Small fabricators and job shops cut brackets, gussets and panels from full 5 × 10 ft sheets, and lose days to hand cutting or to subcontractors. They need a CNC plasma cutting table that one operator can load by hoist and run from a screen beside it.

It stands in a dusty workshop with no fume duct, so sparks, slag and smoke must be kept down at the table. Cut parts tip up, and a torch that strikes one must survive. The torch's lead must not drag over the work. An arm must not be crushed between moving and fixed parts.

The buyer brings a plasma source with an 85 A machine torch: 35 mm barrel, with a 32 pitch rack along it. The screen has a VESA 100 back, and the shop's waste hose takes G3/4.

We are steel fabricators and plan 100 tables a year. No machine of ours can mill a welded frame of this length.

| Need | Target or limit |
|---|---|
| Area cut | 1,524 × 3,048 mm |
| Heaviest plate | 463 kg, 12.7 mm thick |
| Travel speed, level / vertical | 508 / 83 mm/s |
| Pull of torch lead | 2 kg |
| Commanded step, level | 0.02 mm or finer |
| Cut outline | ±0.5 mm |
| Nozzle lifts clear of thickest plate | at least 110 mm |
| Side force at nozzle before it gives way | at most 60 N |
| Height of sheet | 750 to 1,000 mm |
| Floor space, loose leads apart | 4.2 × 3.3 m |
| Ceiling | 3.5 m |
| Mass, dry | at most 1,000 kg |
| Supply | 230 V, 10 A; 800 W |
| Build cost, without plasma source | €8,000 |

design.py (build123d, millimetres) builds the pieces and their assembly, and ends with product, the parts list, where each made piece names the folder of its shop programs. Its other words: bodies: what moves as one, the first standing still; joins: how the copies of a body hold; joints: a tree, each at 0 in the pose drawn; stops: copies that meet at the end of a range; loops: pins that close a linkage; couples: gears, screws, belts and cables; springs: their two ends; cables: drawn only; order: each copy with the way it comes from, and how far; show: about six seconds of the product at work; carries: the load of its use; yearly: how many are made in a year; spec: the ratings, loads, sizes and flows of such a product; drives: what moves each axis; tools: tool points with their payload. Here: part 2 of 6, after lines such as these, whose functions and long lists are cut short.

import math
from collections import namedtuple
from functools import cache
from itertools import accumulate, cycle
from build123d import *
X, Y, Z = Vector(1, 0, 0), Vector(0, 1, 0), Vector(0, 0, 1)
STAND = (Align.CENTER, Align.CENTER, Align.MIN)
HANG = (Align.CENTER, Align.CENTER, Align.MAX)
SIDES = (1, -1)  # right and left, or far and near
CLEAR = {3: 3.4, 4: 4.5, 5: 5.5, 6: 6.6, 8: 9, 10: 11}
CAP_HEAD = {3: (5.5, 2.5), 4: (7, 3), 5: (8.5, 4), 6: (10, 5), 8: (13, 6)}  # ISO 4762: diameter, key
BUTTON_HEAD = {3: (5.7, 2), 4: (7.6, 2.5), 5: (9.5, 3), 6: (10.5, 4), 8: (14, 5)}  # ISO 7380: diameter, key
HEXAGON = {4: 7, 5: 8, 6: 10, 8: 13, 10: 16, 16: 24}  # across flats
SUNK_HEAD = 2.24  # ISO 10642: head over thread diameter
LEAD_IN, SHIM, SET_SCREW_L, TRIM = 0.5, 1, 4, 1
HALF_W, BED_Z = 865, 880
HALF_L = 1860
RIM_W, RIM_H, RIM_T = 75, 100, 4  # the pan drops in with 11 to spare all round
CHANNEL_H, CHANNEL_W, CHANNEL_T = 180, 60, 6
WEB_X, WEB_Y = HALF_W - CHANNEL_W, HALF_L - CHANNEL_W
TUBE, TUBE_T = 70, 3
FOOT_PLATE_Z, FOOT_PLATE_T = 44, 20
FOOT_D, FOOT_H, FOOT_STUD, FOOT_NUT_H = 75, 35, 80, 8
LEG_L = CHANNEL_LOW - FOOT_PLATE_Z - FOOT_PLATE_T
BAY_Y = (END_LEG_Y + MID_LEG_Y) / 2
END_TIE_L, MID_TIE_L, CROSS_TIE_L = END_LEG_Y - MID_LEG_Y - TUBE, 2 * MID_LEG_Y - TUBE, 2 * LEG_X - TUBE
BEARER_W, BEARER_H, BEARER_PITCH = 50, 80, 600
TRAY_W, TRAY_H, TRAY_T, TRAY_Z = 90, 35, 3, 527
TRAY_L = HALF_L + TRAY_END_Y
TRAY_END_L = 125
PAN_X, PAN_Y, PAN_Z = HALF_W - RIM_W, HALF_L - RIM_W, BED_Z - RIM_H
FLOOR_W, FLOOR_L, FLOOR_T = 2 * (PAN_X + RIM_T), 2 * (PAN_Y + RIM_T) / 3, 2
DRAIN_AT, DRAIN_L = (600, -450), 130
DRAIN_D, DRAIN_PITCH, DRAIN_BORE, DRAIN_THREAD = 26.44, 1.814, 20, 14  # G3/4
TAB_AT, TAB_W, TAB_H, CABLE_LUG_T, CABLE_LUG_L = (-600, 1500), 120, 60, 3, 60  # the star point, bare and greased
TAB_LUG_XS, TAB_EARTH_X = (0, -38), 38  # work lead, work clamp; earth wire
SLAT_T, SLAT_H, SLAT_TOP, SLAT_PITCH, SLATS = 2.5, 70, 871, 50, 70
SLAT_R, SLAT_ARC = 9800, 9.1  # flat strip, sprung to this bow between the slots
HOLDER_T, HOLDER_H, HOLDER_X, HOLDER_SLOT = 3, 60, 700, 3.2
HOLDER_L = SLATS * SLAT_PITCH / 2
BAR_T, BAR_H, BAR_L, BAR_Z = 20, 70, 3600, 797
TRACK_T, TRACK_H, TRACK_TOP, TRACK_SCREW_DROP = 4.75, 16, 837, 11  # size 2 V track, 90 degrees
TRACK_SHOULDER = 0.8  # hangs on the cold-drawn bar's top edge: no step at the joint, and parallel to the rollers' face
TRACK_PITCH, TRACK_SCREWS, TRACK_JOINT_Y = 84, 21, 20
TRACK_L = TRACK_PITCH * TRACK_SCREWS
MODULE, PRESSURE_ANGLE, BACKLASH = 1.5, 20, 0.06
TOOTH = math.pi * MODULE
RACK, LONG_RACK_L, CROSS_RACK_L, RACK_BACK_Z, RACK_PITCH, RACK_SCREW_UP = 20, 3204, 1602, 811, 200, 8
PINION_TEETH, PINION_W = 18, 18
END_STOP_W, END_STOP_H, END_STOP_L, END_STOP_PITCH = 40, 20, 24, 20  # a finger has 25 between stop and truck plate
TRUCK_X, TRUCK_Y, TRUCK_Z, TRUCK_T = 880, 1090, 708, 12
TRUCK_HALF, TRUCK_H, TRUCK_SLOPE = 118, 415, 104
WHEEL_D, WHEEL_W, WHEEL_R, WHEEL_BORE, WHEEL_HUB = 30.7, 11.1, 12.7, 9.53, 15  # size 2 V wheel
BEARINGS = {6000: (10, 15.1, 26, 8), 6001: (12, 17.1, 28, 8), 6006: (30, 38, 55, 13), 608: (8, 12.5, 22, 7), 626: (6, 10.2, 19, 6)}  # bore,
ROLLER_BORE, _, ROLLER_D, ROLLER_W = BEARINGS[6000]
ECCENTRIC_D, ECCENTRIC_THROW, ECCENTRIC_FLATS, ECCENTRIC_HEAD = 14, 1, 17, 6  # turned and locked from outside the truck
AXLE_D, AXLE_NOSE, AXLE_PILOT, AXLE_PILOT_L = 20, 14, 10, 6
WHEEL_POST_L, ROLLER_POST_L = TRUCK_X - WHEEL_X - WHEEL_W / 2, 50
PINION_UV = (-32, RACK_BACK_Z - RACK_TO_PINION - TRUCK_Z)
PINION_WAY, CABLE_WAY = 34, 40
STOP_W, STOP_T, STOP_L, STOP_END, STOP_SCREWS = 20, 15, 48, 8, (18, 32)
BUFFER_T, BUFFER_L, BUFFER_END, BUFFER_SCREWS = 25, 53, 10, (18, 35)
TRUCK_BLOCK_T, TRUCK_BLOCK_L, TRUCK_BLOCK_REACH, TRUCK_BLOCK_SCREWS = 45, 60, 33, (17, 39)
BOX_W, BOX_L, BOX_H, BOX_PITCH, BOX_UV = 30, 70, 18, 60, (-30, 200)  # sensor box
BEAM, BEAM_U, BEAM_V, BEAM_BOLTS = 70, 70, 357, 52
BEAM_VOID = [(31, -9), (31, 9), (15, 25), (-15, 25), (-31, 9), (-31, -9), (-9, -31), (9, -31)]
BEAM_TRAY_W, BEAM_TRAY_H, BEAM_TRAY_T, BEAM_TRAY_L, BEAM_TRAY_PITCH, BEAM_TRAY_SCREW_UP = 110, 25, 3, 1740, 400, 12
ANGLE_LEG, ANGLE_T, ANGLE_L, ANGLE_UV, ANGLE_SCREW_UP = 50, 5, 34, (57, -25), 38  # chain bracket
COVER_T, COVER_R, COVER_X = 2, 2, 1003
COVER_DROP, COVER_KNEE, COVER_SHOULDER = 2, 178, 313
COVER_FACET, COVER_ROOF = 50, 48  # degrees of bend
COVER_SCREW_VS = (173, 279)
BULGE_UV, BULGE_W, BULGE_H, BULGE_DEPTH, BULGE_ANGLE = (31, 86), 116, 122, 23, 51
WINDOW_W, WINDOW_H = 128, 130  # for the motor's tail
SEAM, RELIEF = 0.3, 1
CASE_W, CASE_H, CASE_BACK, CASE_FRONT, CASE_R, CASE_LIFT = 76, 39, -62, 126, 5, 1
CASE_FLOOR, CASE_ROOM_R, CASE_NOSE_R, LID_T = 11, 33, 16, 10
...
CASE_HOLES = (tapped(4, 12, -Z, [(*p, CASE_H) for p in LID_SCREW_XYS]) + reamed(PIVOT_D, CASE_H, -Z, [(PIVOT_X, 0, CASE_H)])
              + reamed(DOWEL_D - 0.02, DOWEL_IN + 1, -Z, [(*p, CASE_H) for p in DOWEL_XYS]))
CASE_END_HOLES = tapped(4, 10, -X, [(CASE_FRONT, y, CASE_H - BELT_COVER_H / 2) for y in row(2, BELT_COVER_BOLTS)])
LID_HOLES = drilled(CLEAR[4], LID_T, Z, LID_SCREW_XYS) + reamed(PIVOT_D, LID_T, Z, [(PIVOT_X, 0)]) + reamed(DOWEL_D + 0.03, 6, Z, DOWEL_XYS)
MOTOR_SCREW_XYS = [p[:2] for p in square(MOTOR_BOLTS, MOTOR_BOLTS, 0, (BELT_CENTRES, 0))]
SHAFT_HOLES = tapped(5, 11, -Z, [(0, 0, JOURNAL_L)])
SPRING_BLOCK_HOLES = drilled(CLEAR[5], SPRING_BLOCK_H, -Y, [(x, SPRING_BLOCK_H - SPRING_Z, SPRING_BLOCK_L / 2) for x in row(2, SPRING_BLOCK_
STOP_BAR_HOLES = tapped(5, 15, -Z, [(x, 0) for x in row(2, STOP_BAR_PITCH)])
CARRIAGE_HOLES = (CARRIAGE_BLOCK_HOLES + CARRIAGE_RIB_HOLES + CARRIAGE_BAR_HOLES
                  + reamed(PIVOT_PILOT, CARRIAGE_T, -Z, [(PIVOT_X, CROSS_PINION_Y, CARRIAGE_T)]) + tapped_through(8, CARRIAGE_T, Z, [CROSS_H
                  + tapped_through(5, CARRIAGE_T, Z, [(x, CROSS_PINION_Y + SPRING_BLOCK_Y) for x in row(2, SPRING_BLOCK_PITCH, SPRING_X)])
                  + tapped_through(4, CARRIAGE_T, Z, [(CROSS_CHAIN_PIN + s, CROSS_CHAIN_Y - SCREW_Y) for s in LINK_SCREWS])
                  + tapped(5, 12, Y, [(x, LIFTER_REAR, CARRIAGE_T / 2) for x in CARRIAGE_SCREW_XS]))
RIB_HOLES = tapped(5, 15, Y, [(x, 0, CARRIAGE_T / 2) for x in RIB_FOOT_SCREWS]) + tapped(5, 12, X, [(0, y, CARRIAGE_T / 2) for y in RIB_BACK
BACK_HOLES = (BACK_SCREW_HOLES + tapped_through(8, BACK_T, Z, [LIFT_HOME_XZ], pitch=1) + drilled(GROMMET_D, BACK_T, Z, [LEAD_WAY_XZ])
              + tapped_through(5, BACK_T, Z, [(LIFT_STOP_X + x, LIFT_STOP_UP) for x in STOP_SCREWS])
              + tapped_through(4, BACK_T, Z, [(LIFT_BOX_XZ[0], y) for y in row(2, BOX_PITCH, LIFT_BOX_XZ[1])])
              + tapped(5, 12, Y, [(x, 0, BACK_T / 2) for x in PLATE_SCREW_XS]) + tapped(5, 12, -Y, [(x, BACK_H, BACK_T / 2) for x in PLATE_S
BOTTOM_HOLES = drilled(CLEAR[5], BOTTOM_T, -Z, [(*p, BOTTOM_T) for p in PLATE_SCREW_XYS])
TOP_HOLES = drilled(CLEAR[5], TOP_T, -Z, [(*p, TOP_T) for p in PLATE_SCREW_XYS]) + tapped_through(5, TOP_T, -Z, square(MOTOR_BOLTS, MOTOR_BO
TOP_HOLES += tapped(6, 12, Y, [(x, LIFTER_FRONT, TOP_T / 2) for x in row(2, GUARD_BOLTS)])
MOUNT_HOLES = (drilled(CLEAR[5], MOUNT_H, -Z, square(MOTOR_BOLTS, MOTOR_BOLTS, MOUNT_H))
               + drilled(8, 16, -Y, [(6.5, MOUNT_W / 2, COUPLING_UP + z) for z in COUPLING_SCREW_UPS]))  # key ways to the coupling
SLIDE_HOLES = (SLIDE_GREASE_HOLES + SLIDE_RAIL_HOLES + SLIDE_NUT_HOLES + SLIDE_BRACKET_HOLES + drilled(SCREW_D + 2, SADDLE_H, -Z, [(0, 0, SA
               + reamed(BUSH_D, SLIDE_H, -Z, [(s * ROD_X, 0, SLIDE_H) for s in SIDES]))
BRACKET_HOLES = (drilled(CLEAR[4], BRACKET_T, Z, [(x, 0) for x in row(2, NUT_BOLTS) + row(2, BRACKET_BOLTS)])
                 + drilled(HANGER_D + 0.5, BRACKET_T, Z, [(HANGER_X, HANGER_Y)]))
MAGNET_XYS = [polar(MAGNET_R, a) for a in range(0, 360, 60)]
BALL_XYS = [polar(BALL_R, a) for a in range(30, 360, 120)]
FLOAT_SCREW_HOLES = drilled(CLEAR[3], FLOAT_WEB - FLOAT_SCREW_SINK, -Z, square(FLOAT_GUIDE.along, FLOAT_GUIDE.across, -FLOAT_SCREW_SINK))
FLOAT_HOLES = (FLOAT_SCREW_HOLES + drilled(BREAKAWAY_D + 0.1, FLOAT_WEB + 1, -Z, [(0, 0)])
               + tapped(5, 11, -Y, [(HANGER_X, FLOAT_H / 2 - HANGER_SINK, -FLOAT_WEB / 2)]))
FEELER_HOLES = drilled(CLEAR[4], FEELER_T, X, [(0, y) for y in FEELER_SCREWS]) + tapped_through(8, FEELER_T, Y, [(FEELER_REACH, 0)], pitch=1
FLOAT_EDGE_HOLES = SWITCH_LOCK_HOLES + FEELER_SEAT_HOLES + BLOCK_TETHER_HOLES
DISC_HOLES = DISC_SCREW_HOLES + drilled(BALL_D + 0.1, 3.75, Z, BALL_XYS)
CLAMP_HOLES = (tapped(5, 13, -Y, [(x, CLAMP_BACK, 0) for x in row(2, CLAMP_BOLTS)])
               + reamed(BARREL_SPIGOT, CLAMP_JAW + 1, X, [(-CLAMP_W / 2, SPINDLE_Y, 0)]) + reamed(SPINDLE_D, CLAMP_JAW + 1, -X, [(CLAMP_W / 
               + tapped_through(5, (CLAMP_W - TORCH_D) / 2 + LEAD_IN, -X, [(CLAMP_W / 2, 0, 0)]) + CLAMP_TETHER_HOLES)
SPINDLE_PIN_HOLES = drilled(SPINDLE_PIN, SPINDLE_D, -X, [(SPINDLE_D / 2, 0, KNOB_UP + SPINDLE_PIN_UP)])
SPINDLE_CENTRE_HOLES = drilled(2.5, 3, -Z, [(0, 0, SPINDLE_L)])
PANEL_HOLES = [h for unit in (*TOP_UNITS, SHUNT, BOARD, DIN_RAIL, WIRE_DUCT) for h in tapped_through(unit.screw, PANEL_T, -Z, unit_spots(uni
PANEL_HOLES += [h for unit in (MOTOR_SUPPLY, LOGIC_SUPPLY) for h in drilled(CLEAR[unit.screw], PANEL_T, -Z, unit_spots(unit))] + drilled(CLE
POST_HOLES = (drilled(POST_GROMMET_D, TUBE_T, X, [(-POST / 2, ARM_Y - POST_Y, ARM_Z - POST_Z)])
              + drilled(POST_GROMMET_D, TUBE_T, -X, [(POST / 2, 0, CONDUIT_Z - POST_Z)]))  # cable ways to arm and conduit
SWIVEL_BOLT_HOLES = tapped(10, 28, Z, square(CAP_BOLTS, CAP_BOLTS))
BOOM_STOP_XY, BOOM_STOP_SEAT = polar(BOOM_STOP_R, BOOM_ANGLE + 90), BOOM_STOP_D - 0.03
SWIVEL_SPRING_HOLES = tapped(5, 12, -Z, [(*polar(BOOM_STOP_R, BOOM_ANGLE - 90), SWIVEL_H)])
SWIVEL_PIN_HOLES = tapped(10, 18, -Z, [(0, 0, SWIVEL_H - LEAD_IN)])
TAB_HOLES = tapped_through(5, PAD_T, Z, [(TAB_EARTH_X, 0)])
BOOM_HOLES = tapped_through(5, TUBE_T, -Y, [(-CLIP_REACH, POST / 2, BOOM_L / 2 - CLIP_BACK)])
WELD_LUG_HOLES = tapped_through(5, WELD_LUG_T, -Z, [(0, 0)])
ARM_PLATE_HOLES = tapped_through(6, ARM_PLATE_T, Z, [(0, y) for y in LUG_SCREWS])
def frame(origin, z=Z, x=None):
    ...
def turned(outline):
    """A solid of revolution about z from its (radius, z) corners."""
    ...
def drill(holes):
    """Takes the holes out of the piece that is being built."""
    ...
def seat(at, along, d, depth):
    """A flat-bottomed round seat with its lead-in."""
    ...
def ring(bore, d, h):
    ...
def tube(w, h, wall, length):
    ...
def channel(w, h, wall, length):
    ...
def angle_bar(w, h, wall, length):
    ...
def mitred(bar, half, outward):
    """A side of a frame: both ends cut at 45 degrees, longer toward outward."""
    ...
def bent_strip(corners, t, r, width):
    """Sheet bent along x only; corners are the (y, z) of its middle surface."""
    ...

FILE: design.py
def folded(outline, t, r, folds):
    """A sheet tray. Its floor's inside face is the anticlockwise outline on z = 0; each edge has a fold (degrees, height) or None."""
    corners = [Vector(p) for p in outline]
    runs = [(b - a).normalized() for a, b in zip(corners, corners[1:] + corners[:1])]
    outs = [run.cross(Z) for run in runs]
    setbacks = [r * math.tan(math.radians(fold[0] / 2)) if fold else 0 for fold in folds]

    def crossing(i, shift_i, j, shift_j):
        a, b, p, q = outs[i], outs[j], corners[i].dot(outs[i]) + shift_i, corners[j].dot(outs[j]) + shift_j
        return Vector(p * b.Y - q * a.Y, q * a.X - p * b.X) / a.cross(b).Z

    def spread(i, height):
        return min(height, folds[i][1]) / math.tan(math.radians(folds[i][0]))

    def bend_end(i, j):
        """Where bend i stops toward side j: a relief parts two bends."""
        return crossing(i, -setbacks[i], j, -setbacks[j] - (RELIEF if folds[i] and folds[j] else 0))

    def flange_edge(i, j):
        """The corners of flange i along its seam with side j, from the bend upward."""
        root = setbacks[i] * math.sin(math.radians(folds[i][0]))
        start = bend_end(i, j) + outs[i] * (setbacks[i] + spread(i, root)) + Z * root
        heights = sorted({root + t, min(folds[i][1], folds[j][1]), folds[i][1]}) if folds[j] else [folds[i][1]]
        return [start] + [crossing(i, spread(i, h), j, spread(j, h) - SEAM if folds[j] else 0) + Z * h for h in heights]

    floor = [(bend_end(i, i - 1), bend_end(i, (i + 1) % len(folds))) for i in range(len(folds))]
    with BuildPart() as tray:
        with BuildSketch():
            Polygon(*[p for ends, fold in zip(floor, folds) if fold for p in ends], align=None)
        extrude(amount=-t)
        for i, (fold, (first, last)) in enumerate(zip(folds, floor)):
            if not fold:
                continue
            after = (i + 1) % len(folds)
            with BuildSketch(Plane(first, x_dir=runs[i], z_dir=outs[i])):
                Rectangle((last - first).length, t, align=(Align.MIN, Align.MAX))
            revolve(axis=Axis(first + Z * r, -runs[i]), revolution_arc=fold[0])
            up, inward = polar(1, fold[0])
            face = Plane(corners[i], x_dir=runs[i], z_dir=outs[i] * inward - Z * up)
            with BuildSketch(face):
                points = [face.to_local_coords(p) for p in flange_edge(i, after) + flange_edge(i, i - 1)[::-1]]
                Polygon(*[(p.X, p.Y) for p in points], align=None)
            extrude(amount=t)
    return tray.part


# Frame


def make_side_beam():
    return mitred(channel(CHANNEL_H, CHANNEL_W, CHANNEL_T, 2 * HALF_L + TUBE), WEB_Y, Y)


def make_end_beam():
    return mitred(channel(CHANNEL_H, CHANNEL_W, CHANNEL_T, 2 * HALF_W + TUBE), WEB_X, Y)


def make_leg():
    return tube(TUBE, TUBE, TUBE_T, LEG_L)


def make_end_tie():
    return tube(TUBE, TUBE, TUBE_T, END_TIE_L)


def make_middle_tie():
    return tube(TUBE, TUBE, TUBE_T, MID_TIE_L)


def make_cross_tie():
    return tube(TUBE, TUBE, TUBE_T, CROSS_TIE_L)


def make_bearer():
    return tube(BEARER_W, BEARER_H, TUBE_T, 2 * WEB_X)


def make_foot_plate(holes=FOOT_HOLES):
    with BuildPart() as plate:
        with BuildSketch():
            RectangleRounded(TUBE, TUBE, 2 * TUBE_T)
        extrude(amount=FOOT_PLATE_T)
        drill(holes)
    return plate.part


@cache
def make_right_rail_bar():
    with BuildPart() as bar:
        Box(BAR_T, BAR_L, BAR_H, align=(Align.MAX, Align.CENTER, Align.CENTER))
        drill(RIGHT_BAR_HOLES)
    return bar.part


def make_left_rail_bar():
    with BuildPart() as bar:
        add(make_right_rail_bar())
        mirror(about=Plane.YZ, mode=Mode.REPLACE)
    return bar.part


def make_chain_tray():
    with BuildPart() as tray:
        add(channel(TRAY_W, TRAY_H, TRAY_T, TRAY_L + 2 * TRAY_W))
        split(bisect_by=Plane((0, 0, TRAY_L / 2), z_dir=Z - X), keep=Keep.BOTTOM)  # clears the door
        split(bisect_by=Plane.XY.offset(-TRAY_L / 2))
        drill(TRAY_HOLES)
    return tray.part


def make_tray_end():
    with BuildPart() as plate:
        Box(TRAY_END_L, TRAY_H, TRAY_T, align=STAND)
    return plate.part


def toothed_bar(length):
    flank, floor = math.tan(math.radians(PRESSURE_ANGLE)), RACK - 2.25 * MODULE
    root, mouth = TOOTH / 4 - 1.25 * MODULE * flank, TOOTH / 4 + MODULE * flank
    teeth = [(x + dx, z) for x in row(round(length / TOOTH) + 1, TOOTH) for dx, z in ((-mouth, RACK), (-root, floor), (root, floor), (mouth, RACK))]
    with BuildPart() as rack:
        with BuildSketch(Plane.XZ):
            Polygon((-length / 2, floor), (-length / 2, 0), (length / 2, 0), (length / 2, floor), *teeth[-3:1:-1], align=None)
        extrude(amount=-RACK)
        drill(RACK_HOLES[length])
    return rack.part


def make_long_rack():
    return toothed_bar(LONG_RACK_L)


def make_cross_rack():
    return toothed_bar(CROSS_RACK_L)


def make_end_stop():
    with BuildPart() as stop:
        Box(END_STOP_W, END_STOP_H, END_STOP_L, align=STAND)
        drill(END_STOP_HOLES)
    return stop.part


# Pan and bed


def make_side_rim():
    return mitred(angle_bar(RIM_W, RIM_H, RIM_T, 2 * HALF_L + TUBE), PAN_Y, X)


def make_end_rim():
    return mitred(angle_bar(RIM_W, RIM_H, RIM_T, 2 * HALF_W + TUBE), PAN_X, X)


def make_pan_floor():
    with BuildPart() as floor:
        Box(FLOOR_W, FLOOR_L, FLOOR_T, align=STAND)
    return floor.part


def make_drain_floor():
    with BuildPart() as floor:
        add(make_pan_floor())
        with Locations(DRAIN_AT):
            Hole(DRAIN_BORE / 2)
    return floor.part


def make_slat_holder():
    with BuildPart() as holder:
        with BuildSketch():
            Rectangle(HOLDER_L, HOLDER_H, align=(Align.CENTER, Align.MIN))
            with Locations([(x, SLAT_TOP - SLAT_H - PAN_Z) for x in row(SLATS // 2, SLAT_PITCH)]):
                Rectangle(HOLDER_SLOT, HOLDER_H, align=(Align.CENTER, Align.MIN), mode=Mode.SUBTRACT)
            with Locations([(x, 0) for x in row(6, 5 * SLAT_PITCH)]):
                Circle(DRAIN_BORE / 2, mode=Mode.SUBTRACT)  # lets the water through
        extrude(amount=HOLDER_T / 2, both=True)
    return holder.part


def bowed_strip(r, start, arc, t, width):
    """Its middle surface passes through the origin, and curves toward +y."""
    with BuildPart() as strip:
        with BuildSketch():
            with BuildLine():
                CenterArc((0, r), r, 270 + start, arc)
            trace(line_width=t)
        extrude(amount=width, dir=Z)
    return strip.part


def make_slat():
    return bowed_strip(SLAT_R, -SLAT_ARC / 2, SLAT_ARC, SLAT_T, SLAT_H)


# Cabinet


def make_cabinet_shell():
    mid, top, front = SHEET_METAL / 2, (CABINET_H - SHEET_METAL) / 2, CABINET_DEPTH - SHEET_METAL
    with BuildPart() as shell:
        add(bent_strip([(front, top), (mid, top), (mid, -top), (front, -top)], SHEET_METAL, SHEET_R, SHELL_L))
        with BuildSketch(Plane.XZ):
            with Locations(square(*PANEL_BOLTS, 0, (BAY_Y - DOOR_Y, PANEL_Z - CABINET_Z))):
                Circle(CLEAR[6] / 2)
        extrude(amount=-SHEET_METAL, mode=Mode.SUBTRACT)
    return shell.part


def make_near_cabinet_end():
    with BuildPart() as end:
        with BuildSketch():
            Rectangle(CABINET_DEPTH - SHEET_METAL, CABINET_H, align=(Align.MIN, Align.CENTER))
            with Locations(VENT_AT):
                Circle(VENT_D / 2, mode=Mode.SUBTRACT)
            with Locations(ENTRY_AT):
                RectangleRounded(ENTRY_W, ENTRY_H, 4, mode=Mode.SUBTRACT)
            with Locations(square(VENT_BOLTS, VENT_BOLTS, 0, VENT_AT) + square(*ENTRY_BOLTS, 0, ENTRY_AT)):
                Circle(CLEAR[4] / 2, mode=Mode.SUBTRACT)
        extrude(amount=SHEET_METAL)
    return end.part


def make_far_cabinet_end():
    with BuildPart() as end:
        add(make_near_cabinet_end())
        with Locations(MAIN_SWITCH_AT):
            Hole(BUTTON_HOLE / 2)
    return end.part


def make_cabinet_front():
    with BuildPart() as front:
        with BuildSketch():
            Rectangle(END_TIE_L, CABINET_H)
            with Locations((DOOR_Y - BAY_Y, DOOR_Z - CABINET_Z)):
                RectangleRounded(DOOR_L - 2 * DOOR_LAP, DOOR_H - 2 * DOOR_LAP, 8, mode=Mode.SUBTRACT)
            with Locations([(x, HINGE_Z - STRUT_DROPS[1] - CABINET_Z) for x in row(2, STRUT_SPAN + DOOR_LAP, DOOR_Y - BAY_Y)]):
                RectangleRounded(DOOR_LAP, WELD_LUG_W + 8, 3)  # seats for the gas springs' posts
            with Locations((DOOR_SWITCH_YZ[0] - BAY_Y, DOOR_SWITCH_YZ[1] - CABINET_Z)):
                RectangleRounded(DOOR_SWITCH_TAB, DOOR_SWITCH_TAB + 4, 3)
                Circle(DOOR_SWITCH_D / 2 + 0.25, mode=Mode.SUBTRACT)
        extrude(amount=SHEET_METAL)
    return front.part


def make_door():
    outline = [(-DOOR_L / 2, -DOOR_H / 2), (DOOR_L / 2, -DOOR_H / 2), (DOOR_L / 2, DOOR_H / 2), (-DOOR_L / 2, DOOR_H / 2)]
    with BuildPart() as door:
        add(folded(outline, SHEET_METAL, SHEET_R, [(90, DOOR_T - SHEET_METAL)] * 4))
        with Locations([(x, HANDLE_Z - DOOR_Z) for x in row(2, HANDLE_BOLTS)]):
            Hole(CLEAR[4] / 2)
        with Locations((0, LOCK_Z - DOOR_Z)):
            Hole(LOCK_D / 2 + 0.2)
    return door.part


def make_door_rib():
    with BuildPart() as rib:
        Box(DOOR_RIB_H, WELD_LUG_T, DOOR_RIB_L)
    return rib.part


def make_spring_post():
    with BuildPart() as post:
        with Locations((WELD_LUG_REACH - WELD_LUG_L / 2, (WELD_LUG_W - SPRING_POST_L) / 2)):
            Box(WELD_LUG_L, SPRING_POST_L, WELD_LUG_T, align=HANG)
        drill(WELD_LUG_HOLES)
    return post.part


def make_weld_lug():
    """Its foot lies toward +x."""
    with BuildPart() as lug:
        with Locations((WELD_LUG_REACH - WELD_LUG_L / 2, 0)):
            Box(WELD_LUG_L, WELD_LUG_W, WELD_LUG_T, align=HANG)
        drill(WELD_LUG_HOLES)
    return lug.part


def make_door_handle():
    leg, low, high = (HANDLE_L - HANDLE_T) / 2, HANDLE_T / 2, HANDLE_OUT - HANDLE_T / 2
    with BuildPart() as handle:
        add(bent_strip([(-leg - HANDLE_FOOT, low), (-leg, low), (-leg, high), (leg, high), (leg, low), (leg + HANDLE_FOOT, low)], HANDLE_T, HANDLE_T, HANDLE_W))
        with Locations([(0, y) for y in row(2, HANDLE_BOLTS)]):
            Hole(CLEAR[5] / 2)
    return handle.part


def make_electronics_plate(holes=PANEL_HOLES):
    with BuildPart() as plate:
        with BuildSketch():
            RectangleRounded(PANEL_L, PANEL_H, 6)
            with Locations(square(*PANEL_BOLTS)):
                Circle(CLEAR[6] / 2, mode=Mode.SUBTRACT)
        extrude(amount=-PANEL_T)
        drill(holes)
    return plate.part


# Gantry


def make_truck_plate(holes=TRUCK_HOLES):
    with BuildPart() as plate:
        with BuildSketch() as outline:
            Polygon((-TRUCK_HALF, 0), (TRUCK_HALF, 0), (TRUCK_HALF, TRUCK_H), (TRUCK_SLOPE - TRUCK_HALF, TRUCK_H), (-TRUCK_HALF, TRUCK_H - TRUCK_SLOPE), align=None)
            fillet(outline.vertices(), PLATE_R)
            with Locations(PINION_UV):
                Circle(PINION_WAY / 2, mode=Mode.SUBTRACT)
            with Locations((BEAM_U, BEAM_V)):
                Circle(CABLE_WAY / 2, mode=Mode.SUBTRACT)
        extrude(amount=TRUCK_T)
        drill(holes)
    return plate.part


def axle_outline(length, bore, width):
    """From the plate's face to the end of the spigot that carries a wheel's inner ring."""
    spigot, tip = (bore - 0.01) / 2, length + width - 0.5
    taper = (AXLE_D - AXLE_NOSE) / 2
    return [(AXLE_D / 2, 0), (AXLE_D / 2, length - taper), (AXLE_NOSE / 2, length), (spigot, length), (spigot, tip - LEAD_IN), (spigot - LEAD_IN, tip)]


WHEEL_POST = axle_outline(WHEEL_POST_L, WHEEL_BORE, WHEEL_W)
WHEEL_POST_PILOT = [(AXLE_PILOT / 2 - LEAD_IN, -AXLE_PILOT_L), (AXLE_PILOT / 2 - 0.02, LEAD_IN - AXLE_PILOT_L), (AXLE_PILOT / 2 - 0.02, 0)]
ROLLER_POST = axle_outline(ROLLER_POST_L, ROLLER_BORE, ROLLER_W)
ROLLER_POST_HOLES = tapped(6, 11, -Z, [(0, 0, ROLLER_POST[-1][1])]) + tapped(8, 15, Z, [(0, 0, 0)])


def bored(outline, d):
    return turned([(d / 2, outline[0][1]), *outline, (d / 2, outline[-1][1])])


def make_wheel_post():
    return bored(WHEEL_POST_PILOT + WHEEL_POST, CLEAR[6])


def turned_and_drilled(outline, holes):
    with BuildPart() as piece:
        add(bored(outline, 0))
        drill(holes)
    return piece.part


def make_roller_post():
    return turned_and_drilled(ROLLER_POST, ROLLER_POST_HOLES)


def drilled_block(length, end, t, holes):
    with BuildPart() as block:
        with Locations((0, length / 2 - end)):
            Box(STOP_W, length, t, align=STAND)
        drill(holes)
    return block.part


def make_stop_block():
    return drilled_block(STOP_L, STOP_END, STOP_T, STOP_HOLES)


def make_buffer_block():
    return drilled_block(BUFFER_L, BUFFER_END, BUFFER_T, BUFFER_HOLES)


def make_truck_block():
    return drilled_block(TRUCK_BLOCK_L, BUFFER_END, TRUCK_BLOCK_T, TRUCK_BLOCK_HOLES)

def make_chain_bracket():
    with BuildPart() as bracket:
        add(angle_bar(ANGLE_LEG, ANGLE_LEG, ANGLE_T, ANGLE_L))
        drill(ANGLE_HOLES)
    return bracket.part


def make_beam():
    with BuildPart() as beam:
        with BuildSketch(Plane.YZ):
            Rectangle(BEAM, BEAM)
            Polygon(*BEAM_VOID, align=None, mode=Mode.SUBTRACT)
        extrude(amount=TRUCK_X, both=True)
        drill(BEAM_HOLES)
    return beam.part


def make_beam_tray():
    with BuildPart() as tray:
        with Locations(Plane.YZ):
            add(angle_bar(BEAM_TRAY_W, BEAM_TRAY_H, BEAM_TRAY_T, BEAM_TRAY_L))
        drill(BEAM_TRAY_HOLES)
    return tray.part


@cache
def make_left_cover():
    """One blank with four folds; the three seams are welded and ground."""
    outline = [(-TRUCK_HALF, -COVER_DROP), (TRUCK_HALF, -COVER_DROP), (TRUCK_HALF, COVER_SHOULDER),
               (COVER_SHOULDER - COVER_KNEE - TRUCK_HALF, COVER_SHOULDER), (-TRUCK_HALF, COVER_KNEE)]
    depth = COVER_X - TRUCK_X
    to_plate = depth - TRUCK_T - LEAD_IN
    with BuildPart() as cover:
        add(folded(outline, COVER_T, COVER_R, [None, (90, depth), (COVER_ROOF, to_plate), (COVER_FACET, to_plate), (90, depth)]))
        with BuildSketch():
            with Locations(BULGE_UV):
                RectangleRounded(WINDOW_W, WINDOW_H, 8)
        extrude(amount=-COVER_T, mode=Mode.SUBTRACT)
        with BuildSketch(Plane.YZ):
            with Locations([(v, depth - TRUCK_T / 2) for v in COVER_SCREW_VS]):
                Circle(CLEAR[4] / 2 + 0.25)
        extrude(amount=TRUCK_HALF + 2 * COVER_T, both=True, mode=Mode.SUBTRACT)
    return cover.part


def make_right_cover():
    with BuildPart() as cover:
        add(make_left_cover())
        mirror(about=Plane.YZ, mode=Mode.REPLACE)
    return cover.part


def make_cover_bulge():
    outline = [(-BULGE_W / 2, -BULGE_H / 2), (BULGE_W / 2, -BULGE_H / 2), (BULGE_W / 2, BULGE_H / 2), (-BULGE_W / 2, BULGE_H / 2)]
    return folded(outline, COVER_T, COVER_R, [(BULGE_ANGLE, BULGE_DEPTH)] * 4)


# Belt drives


def slab(x0, x1, y0, y1, r):
    with BuildSketch() as outline:
        with Locations(((x0 + x1) / 2, (y0 + y1) / 2)):
            RectangleRounded(x1 - x0, y1 - y0, r)
    return outline.sketch


def case_outline():
    return slab(CASE_BACK, CASE_FRONT, -CASE_W / 2, CASE_W / 2, CASE_R)


def round_both_pulleys(big, small):
    lean = math.degrees(math.acos((big - small) / BELT_CENTRES))
    (ax, ay), (bx, by) = polar(big, lean), polar(small, lean)
    bx += BELT_CENTRES
    with BuildSketch() as outline:
        with BuildLine():
            ThreePointArc((ax, ay), (-big, 0), (ax, -ay))
            Line((ax, -ay), (bx, -by))
            ThreePointArc((bx, -by), (BELT_CENTRES + small, 0), (bx, by))
            Line((bx, by), (ax, ay))
        make_face()
    return outline.sketch


def belt_window():
    return slab(BELT_CENTRES - CASE_NOSE_R, CASE_FRONT + CASE_NOSE_R, -CASE_NOSE_R, CASE_NOSE_R, 11)


def motor_slot(at, width, past=0):
    with BuildSketch() as slot:
        with Locations((at[0] + sum(MOTOR_SLIDE) / 2, at[1])):
            SlotCenterToCenter(MOTOR_SLIDE[1] - MOTOR_SLIDE[0] + 2 * past, width)
    return slot.sketch


def make_drive_case():
    with BuildPart() as case:
        extrude(case_outline(), CASE_H)
        extrude(Pos(0, 0, CASE_FLOOR) * round_both_pulleys(CASE_ROOM_R, CASE_NOSE_R), CASE_H, mode=Mode.SUBTRACT)
        extrude(Pos(0, 0, CASE_FLOOR) * belt_window(), CASE_H, mode=Mode.SUBTRACT)
        seat((0, 0, CASE_FLOOR), -Z, SEAT_D, SEAT_W)  # 6001 bearing, H7
        Hole(SEAT_LIP_D / 2)
        drill(CASE_HOLES + CASE_END_HOLES)
    return case.part


def make_drive_lid():
    with BuildPart() as lid:
        extrude(case_outline(), LID_T)
        seat((0, 0, 0), Z, SEAT_D, SEAT_W)  # 6001 bearing, H7
        Hole(SEAT_LIP_D / 2)
        extrude(motor_slot((BELT_CENTRES, 0), PILOT_ROOM), LID_T, mode=Mode.SUBTRACT)  # guides the NEMA 23 pilot
        for spot in MOTOR_SCREW_XYS:
            extrude(motor_slot(spot, CLEAR[4]), LID_T, mode=Mode.SUBTRACT)
            extrude(motor_slot(spot, NUT_WAY_W, NUT_WAY_PAST), NUT_WAY_DEPTH, mode=Mode.SUBTRACT)
        seat((PIVOT_X, 0, LID_T), -Z, PIVOT_D, LID_T / 2)
        drill(LID_HOLES)
    return lid.part


def make_belt_cover():
    return bolting_plate(BELT_COVER_W, BELT_COVER_H, BELT_COVER_T, CLEAR[4], [(x, 0) for x in row(2, BELT_COVER_BOLTS)])


PIVOT_POST = [(PIVOT_COLLAR_D / 2, 0), (PIVOT_COLLAR_D / 2, CASE_LIFT), (PIVOT_D / 2 - 0.02, CASE_LIFT), (PIVOT_D / 2 - 0.02, PIVOT_L - LEAD_IN), (PIVOT_D / 2 - LEAD_IN, PIVOT_L)]
PIVOT_POST_PILOT = [(PIVOT_PILOT / 2 - LEAD_IN, -PIVOT_PILOT_L), (PIVOT_PILOT / 2 - 0.02, LEAD_IN - PIVOT_PILOT_L), (PIVOT_PILOT / 2 - 0.02, 0)]
PIVOT_POST_HOLES = tapped(8, 15, -Z, [(0, 0, PIVOT_L)]) + tapped(8, 22, Z, [(0, 0, -PIVOT_PILOT_L)])


def make_pivot_post():
    return turned_and_drilled(PIVOT_POST_PILOT + PIVOT_POST, PIVOT_POST_HOLES)


def pinion_outline(module=MODULE, teeth=PINION_TEETH):
    """Involute teeth, the first on +x."""
    pitch_r = module * teeth / 2
    base, tip, root = pitch_r * math.cos(math.radians(PRESSURE_ANGLE)), pitch_r + module, pitch_r - 1.25 * module

    def unrolled(r):
        lean = math.acos(min(base / r, 1))
        return math.tan(lean) - lean

    def half(r):
        return math.degrees((math.pi * module / 2 - BACKLASH) / (2 * pitch_r) + unrolled(pitch_r) - unrolled(r))

    radii = [base + (tip - base) * (k / 4) ** 2 for k in range(5)]
    step = 360 / teeth
    with BuildSketch() as outline:
        with BuildLine():
            for a in (k * step for k in range(teeth)):
                for s in SIDES:
                    Line(polar(root, a + s * half(base)), polar(base, a + s * half(base)))
                    Spline([polar(r, a + s * half(r)) for r in radii])
                CenterArc((0, 0), tip, a - half(tip), 2 * half(tip))
                CenterArc((0, 0), root, a + half(base), step - 2 * half(base))
        make_face()
    return outline.sketch


def shaft_outline(reach):
    """From the pinion's inner face to the end of the journal, which is 12 k6."""
    journal = SHAFT_D / 2 + 0.005
    return [(SHANK_D / 2, PINION_W - reach), (SHANK_D / 2, 0), (journal, 0), (journal, JOURNAL_L - LEAD_IN), (journal - LEAD_IN, JOURNAL_L)]


def pinion_shaft(reach):
    with BuildPart() as shaft:
        add(bored(shaft_outline(reach), 0))
        extrude(Pos(0, 0, -reach) * pinion_outline(), PINION_W)
        with BuildSketch(Plane.YZ.offset(SHAFT_D / 2 - KEY_DEPTH)):
            with Locations((0, KEY_AT)):
                SlotOverall(KEY_L, KEY, rotation=90)
        extrude(amount=KEY, mode=Mode.SUBTRACT)
        drill(SHAFT_HOLES)
    return shaft.part


def make_long_pinion_shaft():
    with BuildPart() as shaft:
        add(pinion_shaft(LONG_REACH))
        shoulder = shaft.edges().filter_by(GeomType.CIRCLE).filter_by_position(Axis.Z, -LEAD_IN, LEAD_IN)
        fillet(shoulder.sort_by(SortBy.RADIUS)[0], SHOULDER_R)
    return shaft.part


def make_short_pinion_shaft():
    return pinion_shaft(SHORT_REACH)


def spring_block_outline():
    return slab(-SPRING_BLOCK_W / 2, SPRING_BLOCK_W / 2, -SPRING_Z, SPRING_BLOCK_H - SPRING_Z, 1)


def make_spring_block():
    with BuildPart() as block:
        extrude(spring_block_outline(), SPRING_BLOCK_L)
        seat((0, 0, SPRING_BLOCK_L), -Z, SPRING_POCKET, MESH_SPRING.fitted - SPRING_GAP)
        drill(SPRING_BLOCK_HOLES)
    return block.part


def make_mesh_spring():
    return ring(MESH_SPRING.outer - 2 * MESH_SPRING.wire, MESH_SPRING.outer, MESH_SPRING.fitted)


# Carriage and lifter


def make_carriage_plate(holes=CARRIAGE_HOLES, trim=0):
    with BuildPart() as plate:
        with BuildSketch() as outline:
            Polygon((CARRIAGE_LEFT, LIFTER_REAR - trim), (LIFTER_W / 2, LIFTER_REAR - trim), (CARRIAGE_RIGHT, CARRIAGE_WAIST), (CARRIAGE_RIGHT, CARRIAGE_REAR),
                    (CARRIAGE_TAB_X, CARRIAGE_REAR), (CARRIAGE_TAB_X, CARRIAGE_WAIST), (-LIFTER_W / 2, CARRIAGE_WAIST), align=None)
            fillet(outline.vertices().filter_by(lambda v: v.Y > CARRIAGE_WAIST or v.Y > LIFTER_REAR and v.X < CARRIAGE_RIGHT), PLATE_R)
            with Locations((0, CROSS_PINION_Y)):
                Circle(PINION_WAY / 2, mode=Mode.SUBTRACT)
        extrude(amount=CARRIAGE_T)
        drill(holes)
    return plate.part


def make_stop_bar():
    with BuildPart() as bar:
        Box(STOP_BAR_L, STOP_BAR_W, STOP_BAR_H, align=HANG)
        drill(STOP_BAR_HOLES)
    return bar.part


def rib_outline():
    with BuildSketch() as outline:
        Polygon((0, 0), (RIB_L, 0), (RIB_L, RIB_LAND), (RIB_LAND, RIB_H), (0, RIB_H), align=None)
    return outline.sketch


def make_carriage_rib():
    with BuildPart() as rib:
        extrude(rib_outline(), CARRIAGE_T)
        drill(RIB_HOLES)
    return rib.part


def make_lifter_back(holes=BACK_HOLES, trim=0):
    with BuildPart() as plate:
        with Locations((0, BACK_H / 2)):
            Box(LIFTER_W, BACK_H + 2 * trim, BACK_T, align=STAND)
        drill(holes)
    return plate.part


def lifter_outline():
    return slab(-LIFTER_W / 2, LIFTER_W / 2, LIFTER_FRONT, LIFTER_REAR, PLATE_R)


ROD_SEAT_D = ROD_D + 0.05


def make_lifter_top():
    _, _, d, width = BEARINGS[608]
    with BuildPart() as plate:
        extrude(lifter_outline(), TOP_T)
        seat((0, 0, TOP_T), -Z, d, width)  # 608 bearing, H7
        Hole(d / 2 - 2)
        for s in SIDES:
            seat((s * ROD_X, 0, 0), Z, ROD_SEAT_D, ROD_SEAT)
        drill(TOP_HOLES)
    return plate.part


def make_lifter_bottom():
    _, _, d, width = BEARINGS[626]
    with BuildPart() as plate:
        extrude(lifter_outline(), BOTTOM_T)
        seat((0, 0, BOTTOM_T), -Z, d, width + LEAD_IN)  # 626 bearing, H7, free to float
        Hole(d / 2 - 2)
        for s in SIDES:
            seat((s * ROD_X, 0, BOTTOM_T), -Z, ROD_SEAT_D, ROD_SEAT)
        drill(BOTTOM_HOLES)
    return plate.part


ROD_HOLES = tapped(5, 16, Z, [(0, 0, 0)]) + tapped(5, 16, -Z, [(0, 0, ROD_L)])


def make_guide_rod():
    with BuildPart() as rod:
        Cylinder(ROD_D / 2, ROD_L, align=STAND)
        drill(ROD_HOLES)
    return rod.part


def mount_outline():
    return slab(-MOUNT_W / 2, MOUNT_W / 2, -MOUNT_W / 2, MOUNT_W / 2, MOUNT_R)


def make_motor_mount():
    """Its floor holds the 608 bearing's outer ring down."""
    with BuildPart() as mount:
        extrude(mount_outline(), MOUNT_H)
        seat((0, 0, MOUNT_H), -Z, PILOT_SEAT, MOUNT_H - MOUNT_FLOOR)  # NEMA 23 pilot
        Hole(MOUNT_LIP_D / 2)
        drill(MOUNT_HOLES)
    return mount.part


def slide_outline():
    return slab(-LIFTER_W / 2, LIFTER_W / 2, 0, SLIDE_H, PLATE_R)


NUT_SEAT_D, NUT_SEAT_L = NUT_D + 0.1, NUT_L - BRACKET_T + 2


def make_lift_slide():
    with BuildPart() as slide:
        extrude(Plane.XZ * slide_outline(), SLIDE_T / 2, both=True)
        with Locations((0, 0, SADDLE_H)):
            Box(SADDLE_W, SLIDE_T, SLIDE_H, align=STAND, mode=Mode.SUBTRACT)
        seat((0, 0, SADDLE_H), -Z, NUT_SEAT_D, NUT_SEAT_L)
        drill(SLIDE_HOLES)
    return slide.part


def make_float_bracket(holes=BRACKET_HOLES):
    with BuildPart() as bracket:
        extrude(slab(-BRACKET_W / 2, BRACKET_W / 2, BRACKET_FRONT, SLIDE_T / 2, PLATE_R), BRACKET_T)
        Hole(NUT_D / 2 + 0.25)
        with BuildSketch():
            with Locations((BRACKET_W / 2, SWITCH_WAY_Y)):
                SlotCenterToCenter(BRACKET_W - 2 * LEAD_GROOVE_X, BRACKET_T)  # the breakaway switch's lead is laid in from the side
        extrude(amount=BRACKET_T, mode=Mode.SUBTRACT)
        drill(holes)
    return bracket.part


def make_feeler_arm():
    """Holds the float switch over the bracket: it drops after 1 of the float's 8 mm."""
    with BuildPart() as arm:
        add(angle_bar(FEELER_W, FEELER_H, FEELER_T, FEELER_L))
        drill(FEELER_HOLES)
    return arm.part


def float_outline():
    return slab(-FLOAT_W / 2, FLOAT_W / 2, -FLOAT_H / 2, FLOAT_H / 2, PLATE_R)


def lead_groove():
    with BuildSketch() as groove:
        with Locations((LEAD_GROOVE_X / 2, 0)):
            SlotCenterToCenter(LEAD_GROOVE_X + 2, LEAD_GROOVE_W)
    return groove.sketch


MAGNET_SEAT_D = MAGNET_D + 0.1


def make_float_block():
    with BuildPart() as block:
        extrude(float_outline(), -FLOAT_T)
        with Locations((0, 0, -FLOAT_WEB)):
            Box(FLOAT_WAY, FLOAT_H, FLOAT_T, align=HANG, mode=Mode.SUBTRACT)
        for spot in MAGNET_XYS:
            seat(spot, -Z, MAGNET_SEAT_D, MAGNET_H - MAGNET_PROUD)
        for spot in BALL_XYS:
            add(frame(spot, -Z) * turned([(0, 0), (BALL_CONE / 2, 0), (0, BALL_CONE_DEPTH)]), mode=Mode.SUBTRACT)  # 120 degree spot drill
        for hole in FLOAT_SCREW_HOLES:
            seat((hole.at.X, hole.at.Y), -Z, FLOAT_SCREW_BORE, FLOAT_SCREW_SINK)
        seat((HANGER_X, FLOAT_H / 2, -FLOAT_WEB / 2), -Y, HANGER_POCKET, HANGER_SINK)
        extrude(Pos(0, 0, -FLOAT_WEB) * lead_groove(), LEAD_GROOVE_DEPTH, mode=Mode.SUBTRACT)
        drill(FLOAT_HOLES + FLOAT_EDGE_HOLES)
    return block.part


def make_float_spring():
    return ring(FLOAT_SPRING.outer - 2 * FLOAT_SPRING.wire, FLOAT_SPRING.outer, FLOAT_SPRING.fitted)


DISC = [(DISC_D / 2, 0), (DISC_D / 2, DISC_RIM), (DISC_NOSE_D / 2, DISC_T)]
BARREL = [(BARREL_D / 2, 0), (BARREL_D / 2, BARREL_L - 1), (BARREL_D / 2 - 1, BARREL_L)]
BARREL_PILOT = [(BARREL_SPIGOT / 2 - LEAD_IN, -BARREL_SPIGOT_L), (BARREL_SPIGOT / 2 - 0.02, LEAD_IN - BARREL_SPIGOT_L), (BARREL_SPIGOT / 2 - 0.02, 0)]
SPINDLE = [(SPINDLE_D / 2 - 0.05, 0), (SPINDLE_D / 2 - 0.05, SPINDLE_L - LEAD_IN), (SPINDLE_D / 2 - LEAD_IN, SPINDLE_L)]
SPINDLE_END = -HOLDER_FACE - SPINDLE_TAIL
SPINDLE_JOURNAL = [(SPINDLE_D / 2 - LEAD_IN, SPINDLE_END), (SPINDLE_D / 2 - 0.05, SPINDLE_END + LEAD_IN), (SPINDLE_D / 2 - 0.05, -HOLDER_FACE)]


def make_breakaway_disc():
    return turned_and_drilled(DISC, DISC_HOLES)


def clamp_outline():
    return slab(-CLAMP_W / 2, CLAMP_W / 2, CLAMP_FRONT, CLAMP_BACK, CLAMP_R)


CLAMP_BORE = TORCH_D + 0.15  # the glass-fibre barrel slides in it


def make_torch_clamp():
    """The torch's own rack runs in the slit, where the holder's pinion meets it."""
    with BuildPart() as clamp:
        extrude(clamp_outline(), CLAMP_BAND / 2, both=True)
        Cylinder(CLAMP_D / 2, CLAMP_H)
        seat((0, 0, CLAMP_H / 2), -Z, CLAMP_BORE, CLAMP_H)  # 35 mm machine torch
        Box(CLAMP_SLIT, -CLAMP_FRONT, CLAMP_H, align=(Align.CENTER, Align.MAX, Align.CENTER), mode=Mode.SUBTRACT)
        drill(CLAMP_HOLES)
    return clamp.part


def make_knob_barrel():
    return bored(BARREL_PILOT + BARREL, SPINDLE_D)


def make_holder_pinion():
    with BuildPart() as pinion:
        add(bored(SPINDLE_JOURNAL + SPINDLE, 0))
        extrude(Pos(0, 0, -HOLDER_FACE) * pinion_outline(HOLDER_MODULE, HOLDER_TEETH), HOLDER_FACE)
        drill(SPINDLE_PIN_HOLES + SPINDLE_CENTRE_HOLES)
    return pinion.part


# Post, boom and console


def make_post():
    with BuildPart() as post:
        add(tube(POST, POST, TUBE_T, POST_TOP - POST_LOW))
        drill(POST_HOLES)
    return post.part


def make_outrigger():
    return tube(POST, POST, TUBE_T, OUTRIGGER_L)


def make_boom():
    with BuildPart() as boom:
        add(tube(POST, POST, TUBE_T, BOOM_L))
        drill(BOOM_HOLES)
    return boom.part


def bolting_plate(w, h, t, d, spots):
    with BuildPart() as plate:
        with BuildSketch():
            RectangleRounded(w, h, 5)
            if spots:
                with Locations(spots):
                    Circle(d / 2, mode=Mode.SUBTRACT)
        extrude(amount=t)
    return plate.part


def make_post_pad():
    return bolting_plate(PAD_L, TUBE, PAD_T, CLEAR[10], [(x, 0) for x in row(3, PAD_BOLTS / 2)])  # the middle hole vents the tube


def make_post_seat(holes=POST_SEAT_HOLES):
    with BuildPart() as plate:
        add(bolting_plate(POST_SEAT_L, POST_SEAT_H, POST_SEAT_T, 0, []))
        drill(holes)
    return plate.part


def make_work_tab(holes=TAB_HOLES):
    with BuildPart() as tab:
        add(bolting_plate(TAB_W, TAB_H, PAD_T, CLEAR[10], [(x, 0) for x in TAB_LUG_XS]))
        drill(holes)
    return tab.part


def make_post_cap():
    with BuildPart() as cap:
        add(bolting_plate(SWIVEL + 10, SWIVEL + 10, PAD_T, CLEAR[10], square(CAP_BOLTS, CAP_BOLTS)))
        Hole(CAP_WAY / 2)
    return cap.part


def make_swivel_housing():
    with BuildPart() as housing:
        Box(SWIVEL, SWIVEL, SWIVEL_H, align=STAND)
        Hole(SWIVEL_LIP_D / 2)
        seat((0, 0, SWIVEL_H), -Z, SWIVEL_SEAT_D, SWIVEL_SEAT_W)  # 6006 bearings, H7
        seat((0, 0, 0), Z, SWIVEL_SEAT_D, SWIVEL_SEAT_W)
        seat((*BOOM_STOP_XY, SWIVEL_H), -Z, BOOM_STOP_SEAT, BOOM_STOP_IN)
        drill(SWIVEL_BOLT_HOLES + SWIVEL_SPRING_HOLES)
    return housing.part


SWIVEL_PIN = [(SWIVEL_NECK_D / 2, -SWIVEL_NECK_L), (SWIVEL_NECK_D / 2, 0), (SWIVEL_PIN_D / 2 - 0.005, 0),
              (SWIVEL_PIN_D / 2 - 0.005, SWIVEL_H - 3 * LEAD_IN), (SWIVEL_PIN_D / 2 - 2 * LEAD_IN, SWIVEL_H - LEAD_IN)]


def make_swivel_pin():
    return turned_and_drilled(SWIVEL_PIN, SWIVEL_PIN_HOLES)


def make_swivel_spacer():
    """The end screw clamps both inner rings through it, and not through the balls."""
    return ring(SWIVEL_SPACER_D - 2 * SWIVEL_SPACER_T, SWIVEL_SPACER_D, SWIVEL_SPACER_L)


def make_boom_flange():
    """The ends of its curved slot meet the stop pin."""
    half = BOOM_SWING - math.degrees(LEAD_IN / BOOM_STOP_R)
    with BuildPart() as flange:
        add(bolting_plate(CAP, CAP, PAD_T, 0, []))
        with BuildSketch():
            with BuildLine(mode=Mode.PRIVATE):
                path = CenterArc((0, 0), BOOM_STOP_R, 90 - half, 2 * half)
            SlotArc(path, BOOM_STOP_D + 2 * LEAD_IN)
        extrude(amount=PAD_T, both=True, mode=Mode.SUBTRACT)
    return flange.part


def make_boom_spring():
    """With crossed loops at its ends."""
    wire, outer, _, _, length = BOOM_SPRING
    with BuildPart() as spring:
        with Locations((0, 0, outer - 2 * wire)):
            add(ring(outer - 2 * wire, outer, length - 2 * outer + 4 * wire))
        with Locations(frame((0, 0, outer / 2), Y), frame((0, 0, length - outer / 2), X)):
            Torus((outer - wire) / 2, wire / 2)
    return spring.part


def make_lead_saddle():
    return bowed_strip(LEAD_SADDLE_R, 0, LEAD_SADDLE_ARC, TUBE_T, POST)


def make_conduit():
    with BuildPart() as conduit:
        with BuildLine():
            FilletPolyline(*CONDUIT, radius=CONDUIT_R)
        with BuildSketch(Plane(CONDUIT[0], z_dir=-X)):
            Circle(CONDUIT_D / 2)
            Circle(CONDUIT_D / 2 - CONDUIT_T, mode=Mode.SUBTRACT)
        sweep()
    return conduit.part


def make_arm_lug():
    return bolting_plate(LUG_W, LUG_H, LUG_T, CLEAR[6], [(0, y) for y in LUG_SCREWS])


def make_arm_plate(holes=ARM_PLATE_HOLES):
    with BuildPart() as plate:
        add(bolting_plate(LUG_W - 2, LUG_H, ARM_PLATE_T, 0, []))
        drill(holes)
    return plate.part


def make_lead_hoop():
    with BuildPart() as hoop:
        with BuildLine(Plane.XZ):
            Line((-HOOP_R, 0), (-HOOP_R, HOOP_LEG))
            ThreePointArc((-HOOP_R, HOOP_LEG), (0, HOOP_LEG + HOOP_R), (HOOP_R, HOOP_LEG))
            Line((HOOP_R, HOOP_LEG), (HOOP_R, 0))
        with BuildSketch():
            with Locations((-HOOP_R, 0)):
                Circle(HOOP_D / 2)
        sweep()
    return hoop.part


def make_console_arm():
    return tube(ARM_W, ARM_H, ARM_T, ARM_L)


def make_console_forearm():
    with BuildPart() as arm:
        add(tube(ARM_W, ARM_H, ARM_T, 4 * FOREARM_L))
        split(bisect_by=Plane.XY)
        square_on, aside = polar(1, CONSOLE_TURN)
        split(bisect_by=Plane((0, 0, FOREARM_L), z_dir=(-aside, 0, square_on)), keep=Keep.BOTTOM)
    return arm.part


def make_console_pole():
    return tube(POLE, POLE, ARM_T, POLE_L)


YOKE_HEAD_AT = Location((0, 0, YOKE_RISE), (90 + SCREEN_LEAN, 0, 0)) * Pos(0, VESA_UP)
YOKE_HOLES = drilled(CLEAR[4], YOKE_T, Plane(YOKE_HEAD_AT).z_dir, [(YOKE_HEAD_AT * Pos(p)).position for p in square(VESA, VESA, -YOKE_T / 2)])

def make_console_yoke(holes=YOKE_HOLES):
    """Its head carries the PC, its two legs the keyboard tray."""
    up, ahead = polar(YOKE_HEAD, SCREEN_LEAN)
    with BuildPart() as yoke:
        add(bent_strip([polar(YOKE_LEG, 180 + DESK_SLOPE), (0, 0), (0, YOKE_RISE), (-ahead, YOKE_RISE + up)], YOKE_T, 1.5 * YOKE_T, YOKE_W))
        with Locations((0, 0, YOKE_RISE / 2)):
            Box(YOKE_W - 2 * YOKE_LEG_W, 3 * YOKE_LEG, YOKE_LEG, align=HANG, mode=Mode.SUBTRACT)
        drill(holes)
    return yoke.part


def make_keyboard_tray():
    mid = -DESK_T / 2
    with BuildPart() as tray:
        add(bent_strip([(-DESK_L, -DESK_LIP), (-DESK_L, mid), (0, mid), (0, DESK_KERB)], DESK_T, DESK_T, DESK_W))
        with Locations(STOP_BUTTON_AT):
            Hole(BUTTON_HOLE / 2)
        with Locations(RESET_AT):
            Hole(RESET_HOLE / 2)
    return tray.part


def make_interface_board():
    with BuildPart() as board:
        Box(*BOARD.size, align=STAND)
        with Locations(BOARD.holes):
            Hole(1.6)
    return board.part


# Standard parts


def keyed(outline, key, top, depth):
    """A turned screw with a hexagon socket."""
    with BuildPart() as screw:
        add(turned(outline))
        with BuildSketch(Plane.XY.offset(top)):
            RegularPolygon(key / 2, 6, major_radius=False)
        extrude(amount=-depth, mode=Mode.SUBTRACT)
    return screw.part


def shank(m, length):
    tip = min(0.12 * m, 0.6)
    return [(0, -length), (m / 2 - tip, -length), (m / 2, tip - length)]


@cache
def cap_screw(m, length):
    d, key = CAP_HEAD[m]
    return keyed(shank(m, length) + [(m / 2, 0), (d / 2, 0), (d / 2, 0.9 * m), (d / 2 - 0.1 * m, m), (0, m)], key, m, 0.55 * m)


@cache
def button_screw(m, length):
    (d, key), high = BUTTON_HEAD[m], 0.55 * m
    with BuildPart() as screw:
        with BuildSketch(Plane.XZ):
            with BuildLine():
                Polyline((0.4 * m, high), (0, high), *shank(m, length), (m / 2, 0), (d / 2, 0), (d / 2, 0.15 * high))
                RadiusArc((0.4 * m, high), (d / 2, 0.15 * high), 0.55 * d)
            make_face()
        revolve(axis=Axis.Z)
        with BuildSketch(Plane.XY.offset(high)):
            RegularPolygon(key / 2, 6, major_radius=False)
        extrude(amount=-0.6 * high, mode=Mode.SUBTRACT)
    return screw.part


@cache
def sunk_screw(m, length):
    r = SUNK_HEAD * m / 2
    return keyed(shank(m, length) + [(m / 2, m / 2 - r), (r, 0), (0, 0)], BUTTON_HEAD[m][1], 0, 0.4 * m)


def set_screw(m, length):
    return keyed(shank(m, length) + [(m / 2, 0), (0, 0)], m / 2, 0, m / 2)


def shoulder_screw(d, length, m, thread, head, high):
    r = d / 2 - 0.01
    return keyed(shank(m, thread) + [(m / 2, 0), (r, 0), (r, length), (head / 2, length), (head / 2, length + high), (0, length + high)], d / 2, length + high, 0.55 * high)


def hexagon(flats, high):
    with BuildPart() as blank:
        with BuildSketch():
            RegularPolygon(flats / 2, 6, major_radius=False)
        extrude(amount=high)
    return blank.part


def hex_bolt(m, length):
    with BuildPart() as bolt:
        add(hexagon(HEXAGON[m], 0.64 * m))
        add(turned(shank(m, length) + [(m / 2, 0), (0, 0)]))
    return bolt.part


@cache
def nut(m, high, collar=0, flats=None):
    flats = flats or HEXAGON[m]
    with BuildPart() as piece:
        add(hexagon(flats, high))
        if collar:
            with Locations((0, 0, high)):
                Cone(0.47 * flats, 0.4 * flats, collar, align=STAND)
        Hole(m / 2)
    return piece.part


@cache
def inner_ring(size):
    bore, d, _, width = BEARINGS[size]
    return ring(bore, d, width)


def make_pinion_bearing_inner_ring():
    with BuildPart() as piece:
        add(inner_ring(6001))
        chamfer(piece.edges().filter_by(GeomType.CIRCLE).group_by(SortBy.RADIUS)[0], SHOULDER_R)
    return piece.part


@cache
def outer_ring(size):
    _, bore, d, width = BEARINGS[size]
    with BuildPart() as piece:
        add(ring(bore + 0.1, d, width))
        chamfer(piece.edges().filter_by(GeomType.CIRCLE).group_by(SortBy.RADIUS)[-1], 0.3)
    return piece.part


def make_dowel(d=DOWEL_D, length=DOWEL_L):
    with BuildPart() as pin:
        Cylinder(d / 2, length, align=STAND)
        chamfer(pin.edges().filter_by(GeomType.CIRCLE), 0.4)
    return pin.part


def make_key():
    with BuildPart() as key:
        with BuildSketch():
            SlotOverall(KEY_L, KEY)
        extrude(amount=KEY)
    return key.part


def make_magnet():
    with BuildPart() as magnet:
        Cylinder(MAGNET_D / 2, MAGNET_H, align=STAND)
        chamfer(magnet.edges().filter_by(GeomType.CIRCLE), 0.2)
    return magnet.part


def make_ball():
    with BuildPart() as ball:
        Sphere(BALL_D / 2)
    return ball.part


# Bought units


def make_foot():
    with BuildPart() as foot:
        add(turned([(0, 0), (FOOT_D / 2, 0), (FOOT_D / 2, 16), (FOOT_D / 2 - 3, 19), (8, 22), (8, FOOT_H + FOOT_STUD - 1), (7, FOOT_H + FOOT_STUD), (0, FOOT_H + FOOT_STUD)]))
        with Locations((0, 0, FOOT_H - 9)):
            add(hexagon(HEXAGON[16], 9))
    return foot.part


def shouldered_track(crown):
    """The shoulder lies toward -x."""
    half, ledge = TRACK_T / 2, BAR_Z + BAR_H / 2 - TRACK_TOP
    with BuildPart() as track:
        with BuildSketch(Plane.XZ):
            Polygon((-half, ledge), (TRACK_SHOULDER - half, ledge), (TRACK_SHOULDER - half, -TRACK_H), (half, -TRACK_H), *crown, align=None)
        extrude(amount=TRACK_L / 2, both=True)
        with BuildSketch(Plane.YZ):
            with Locations([(y, -TRACK_SCREW_DROP) for y in row(TRACK_SCREWS, TRACK_PITCH)]):
                Circle(CLEAR[4] / 2)
        extrude(amount=TRACK_T, both=True, mode=Mode.SUBTRACT)
    return track.part


def make_v_track():
    return shouldered_track([(TRACK_T / 2, -TRACK_T / 2), (0, 0), (-TRACK_T / 2, -TRACK_T / 2)])


def make_flat_track():
    return shouldered_track([(s * TRACK_T / 2, WHEEL_R - WHEEL_D / 2) for s in SIDES])


def make_v_wheel():
    r, mid, vee = WHEEL_D / 2, WHEEL_W / 2, WHEEL_D / 2 - WHEEL_R
    return bored([(r - 2, 0), (r, 2), (r, mid - vee), (WHEEL_R, mid), (r, mid + vee), (r, WHEEL_W - 2), (r - 2, WHEEL_W)], WHEEL_HUB + 0.1)


def make_flat_wheel():
    """The left truck floats 3 each way on these; only the right one is guided."""
    r = WHEEL_D / 2
    return bored([(r - 0.3, 0), (r, 0.3), (r, WHEEL_W - 0.3), (r - 0.3, WHEEL_W)], WHEEL_HUB + 0.1)


def make_eccentric_bush():
    with BuildPart() as bush:
        add(hexagon(ECCENTRIC_FLATS, ECCENTRIC_HEAD))
        add(turned(shank(ECCENTRIC_D - 0.04, TRUCK_T - 1) + [(ECCENTRIC_D / 2 - 0.02, 0), (0, 0)]))
        with Locations((ECCENTRIC_THROW, 0)):
            Hole(4.05)
    return bush.part


def rubber_stop(size):
    with BuildPart() as stop:
        Cylinder(size.d / 2, size.h, align=STAND)
        fillet(stop.edges().sort_by(Axis.Z)[-1], 1.5)
        Cylinder(size.screw / 2, size.stud, align=HANG)
    return stop.part


def make_switch(length, d=8):
    """The sensing face lies on z = 0."""
    with BuildPart() as switch:
        Cylinder(d / 2, length, align=STAND)
        chamfer(switch.edges().filter_by(GeomType.CIRCLE), LEAD_IN)
    return switch.part


def make_sensor_box():
    with BuildPart() as box:
        extrude(slab(-BOX_W / 2, BOX_W / 2, -BOX_L / 2, BOX_L / 2, 4), BOX_H)
        with Locations([(0, y, BOX_H) for y in row(4, 12)]):
            Cylinder(4.5, 6, align=STAND)  # keyed M8 sockets
        with Locations([(0, y) for y in row(2, BOX_PITCH)]):
            Hole(CLEAR[4] / 2)
    return box.part


def rail_section(guide, length, play):
    w, n, h = guide.w / 2 + play, guide.waist / 2 + play, guide.h
    half = [(w, -play), (w, 0.45 * h), (n, 0.58 * h), (n, 0.68 * h), (w, 0.8 * h), (w, 0.95 * h + play), (w - 0.05 * h, h + play)]
    with BuildPart() as bar:
        with BuildSketch(Plane.YZ):
            Polygon(*half, *[(-y, z) for y, z in half[::-1]], align=None)
        extrude(amount=length / 2, both=True)
    return bar.part


def guide_rail(guide, length, sink):
    with BuildPart() as rail:
        add(rail_section(guide, length, 0))
        with Locations([(x, 0, guide.h) for x in row(length // guide.pitch + 1, guide.pitch)]):
            CounterBoreHole(0.6 * guide.screw, CAP_HEAD[guide.screw][0] / 2 + 0.4, sink)
    return rail.part


def guide_block(guide):
    with BuildPart() as block:
        with Locations((0, 0, guide.gap)):
            Box(guide.steel_l, guide.block_w, guide.top - guide.gap, align=STAND)
            Box(guide.block_l, guide.block_w - 1, guide.top - guide.gap - 1, align=STAND)  # end caps and wipers
        add(rail_section(guide, guide.block_l, 0.03), mode=Mode.SUBTRACT)
        with Locations(square(guide.along, guide.across, guide.top)):
            Hole(guide.screw / 2, guide.deep)
    return block.part
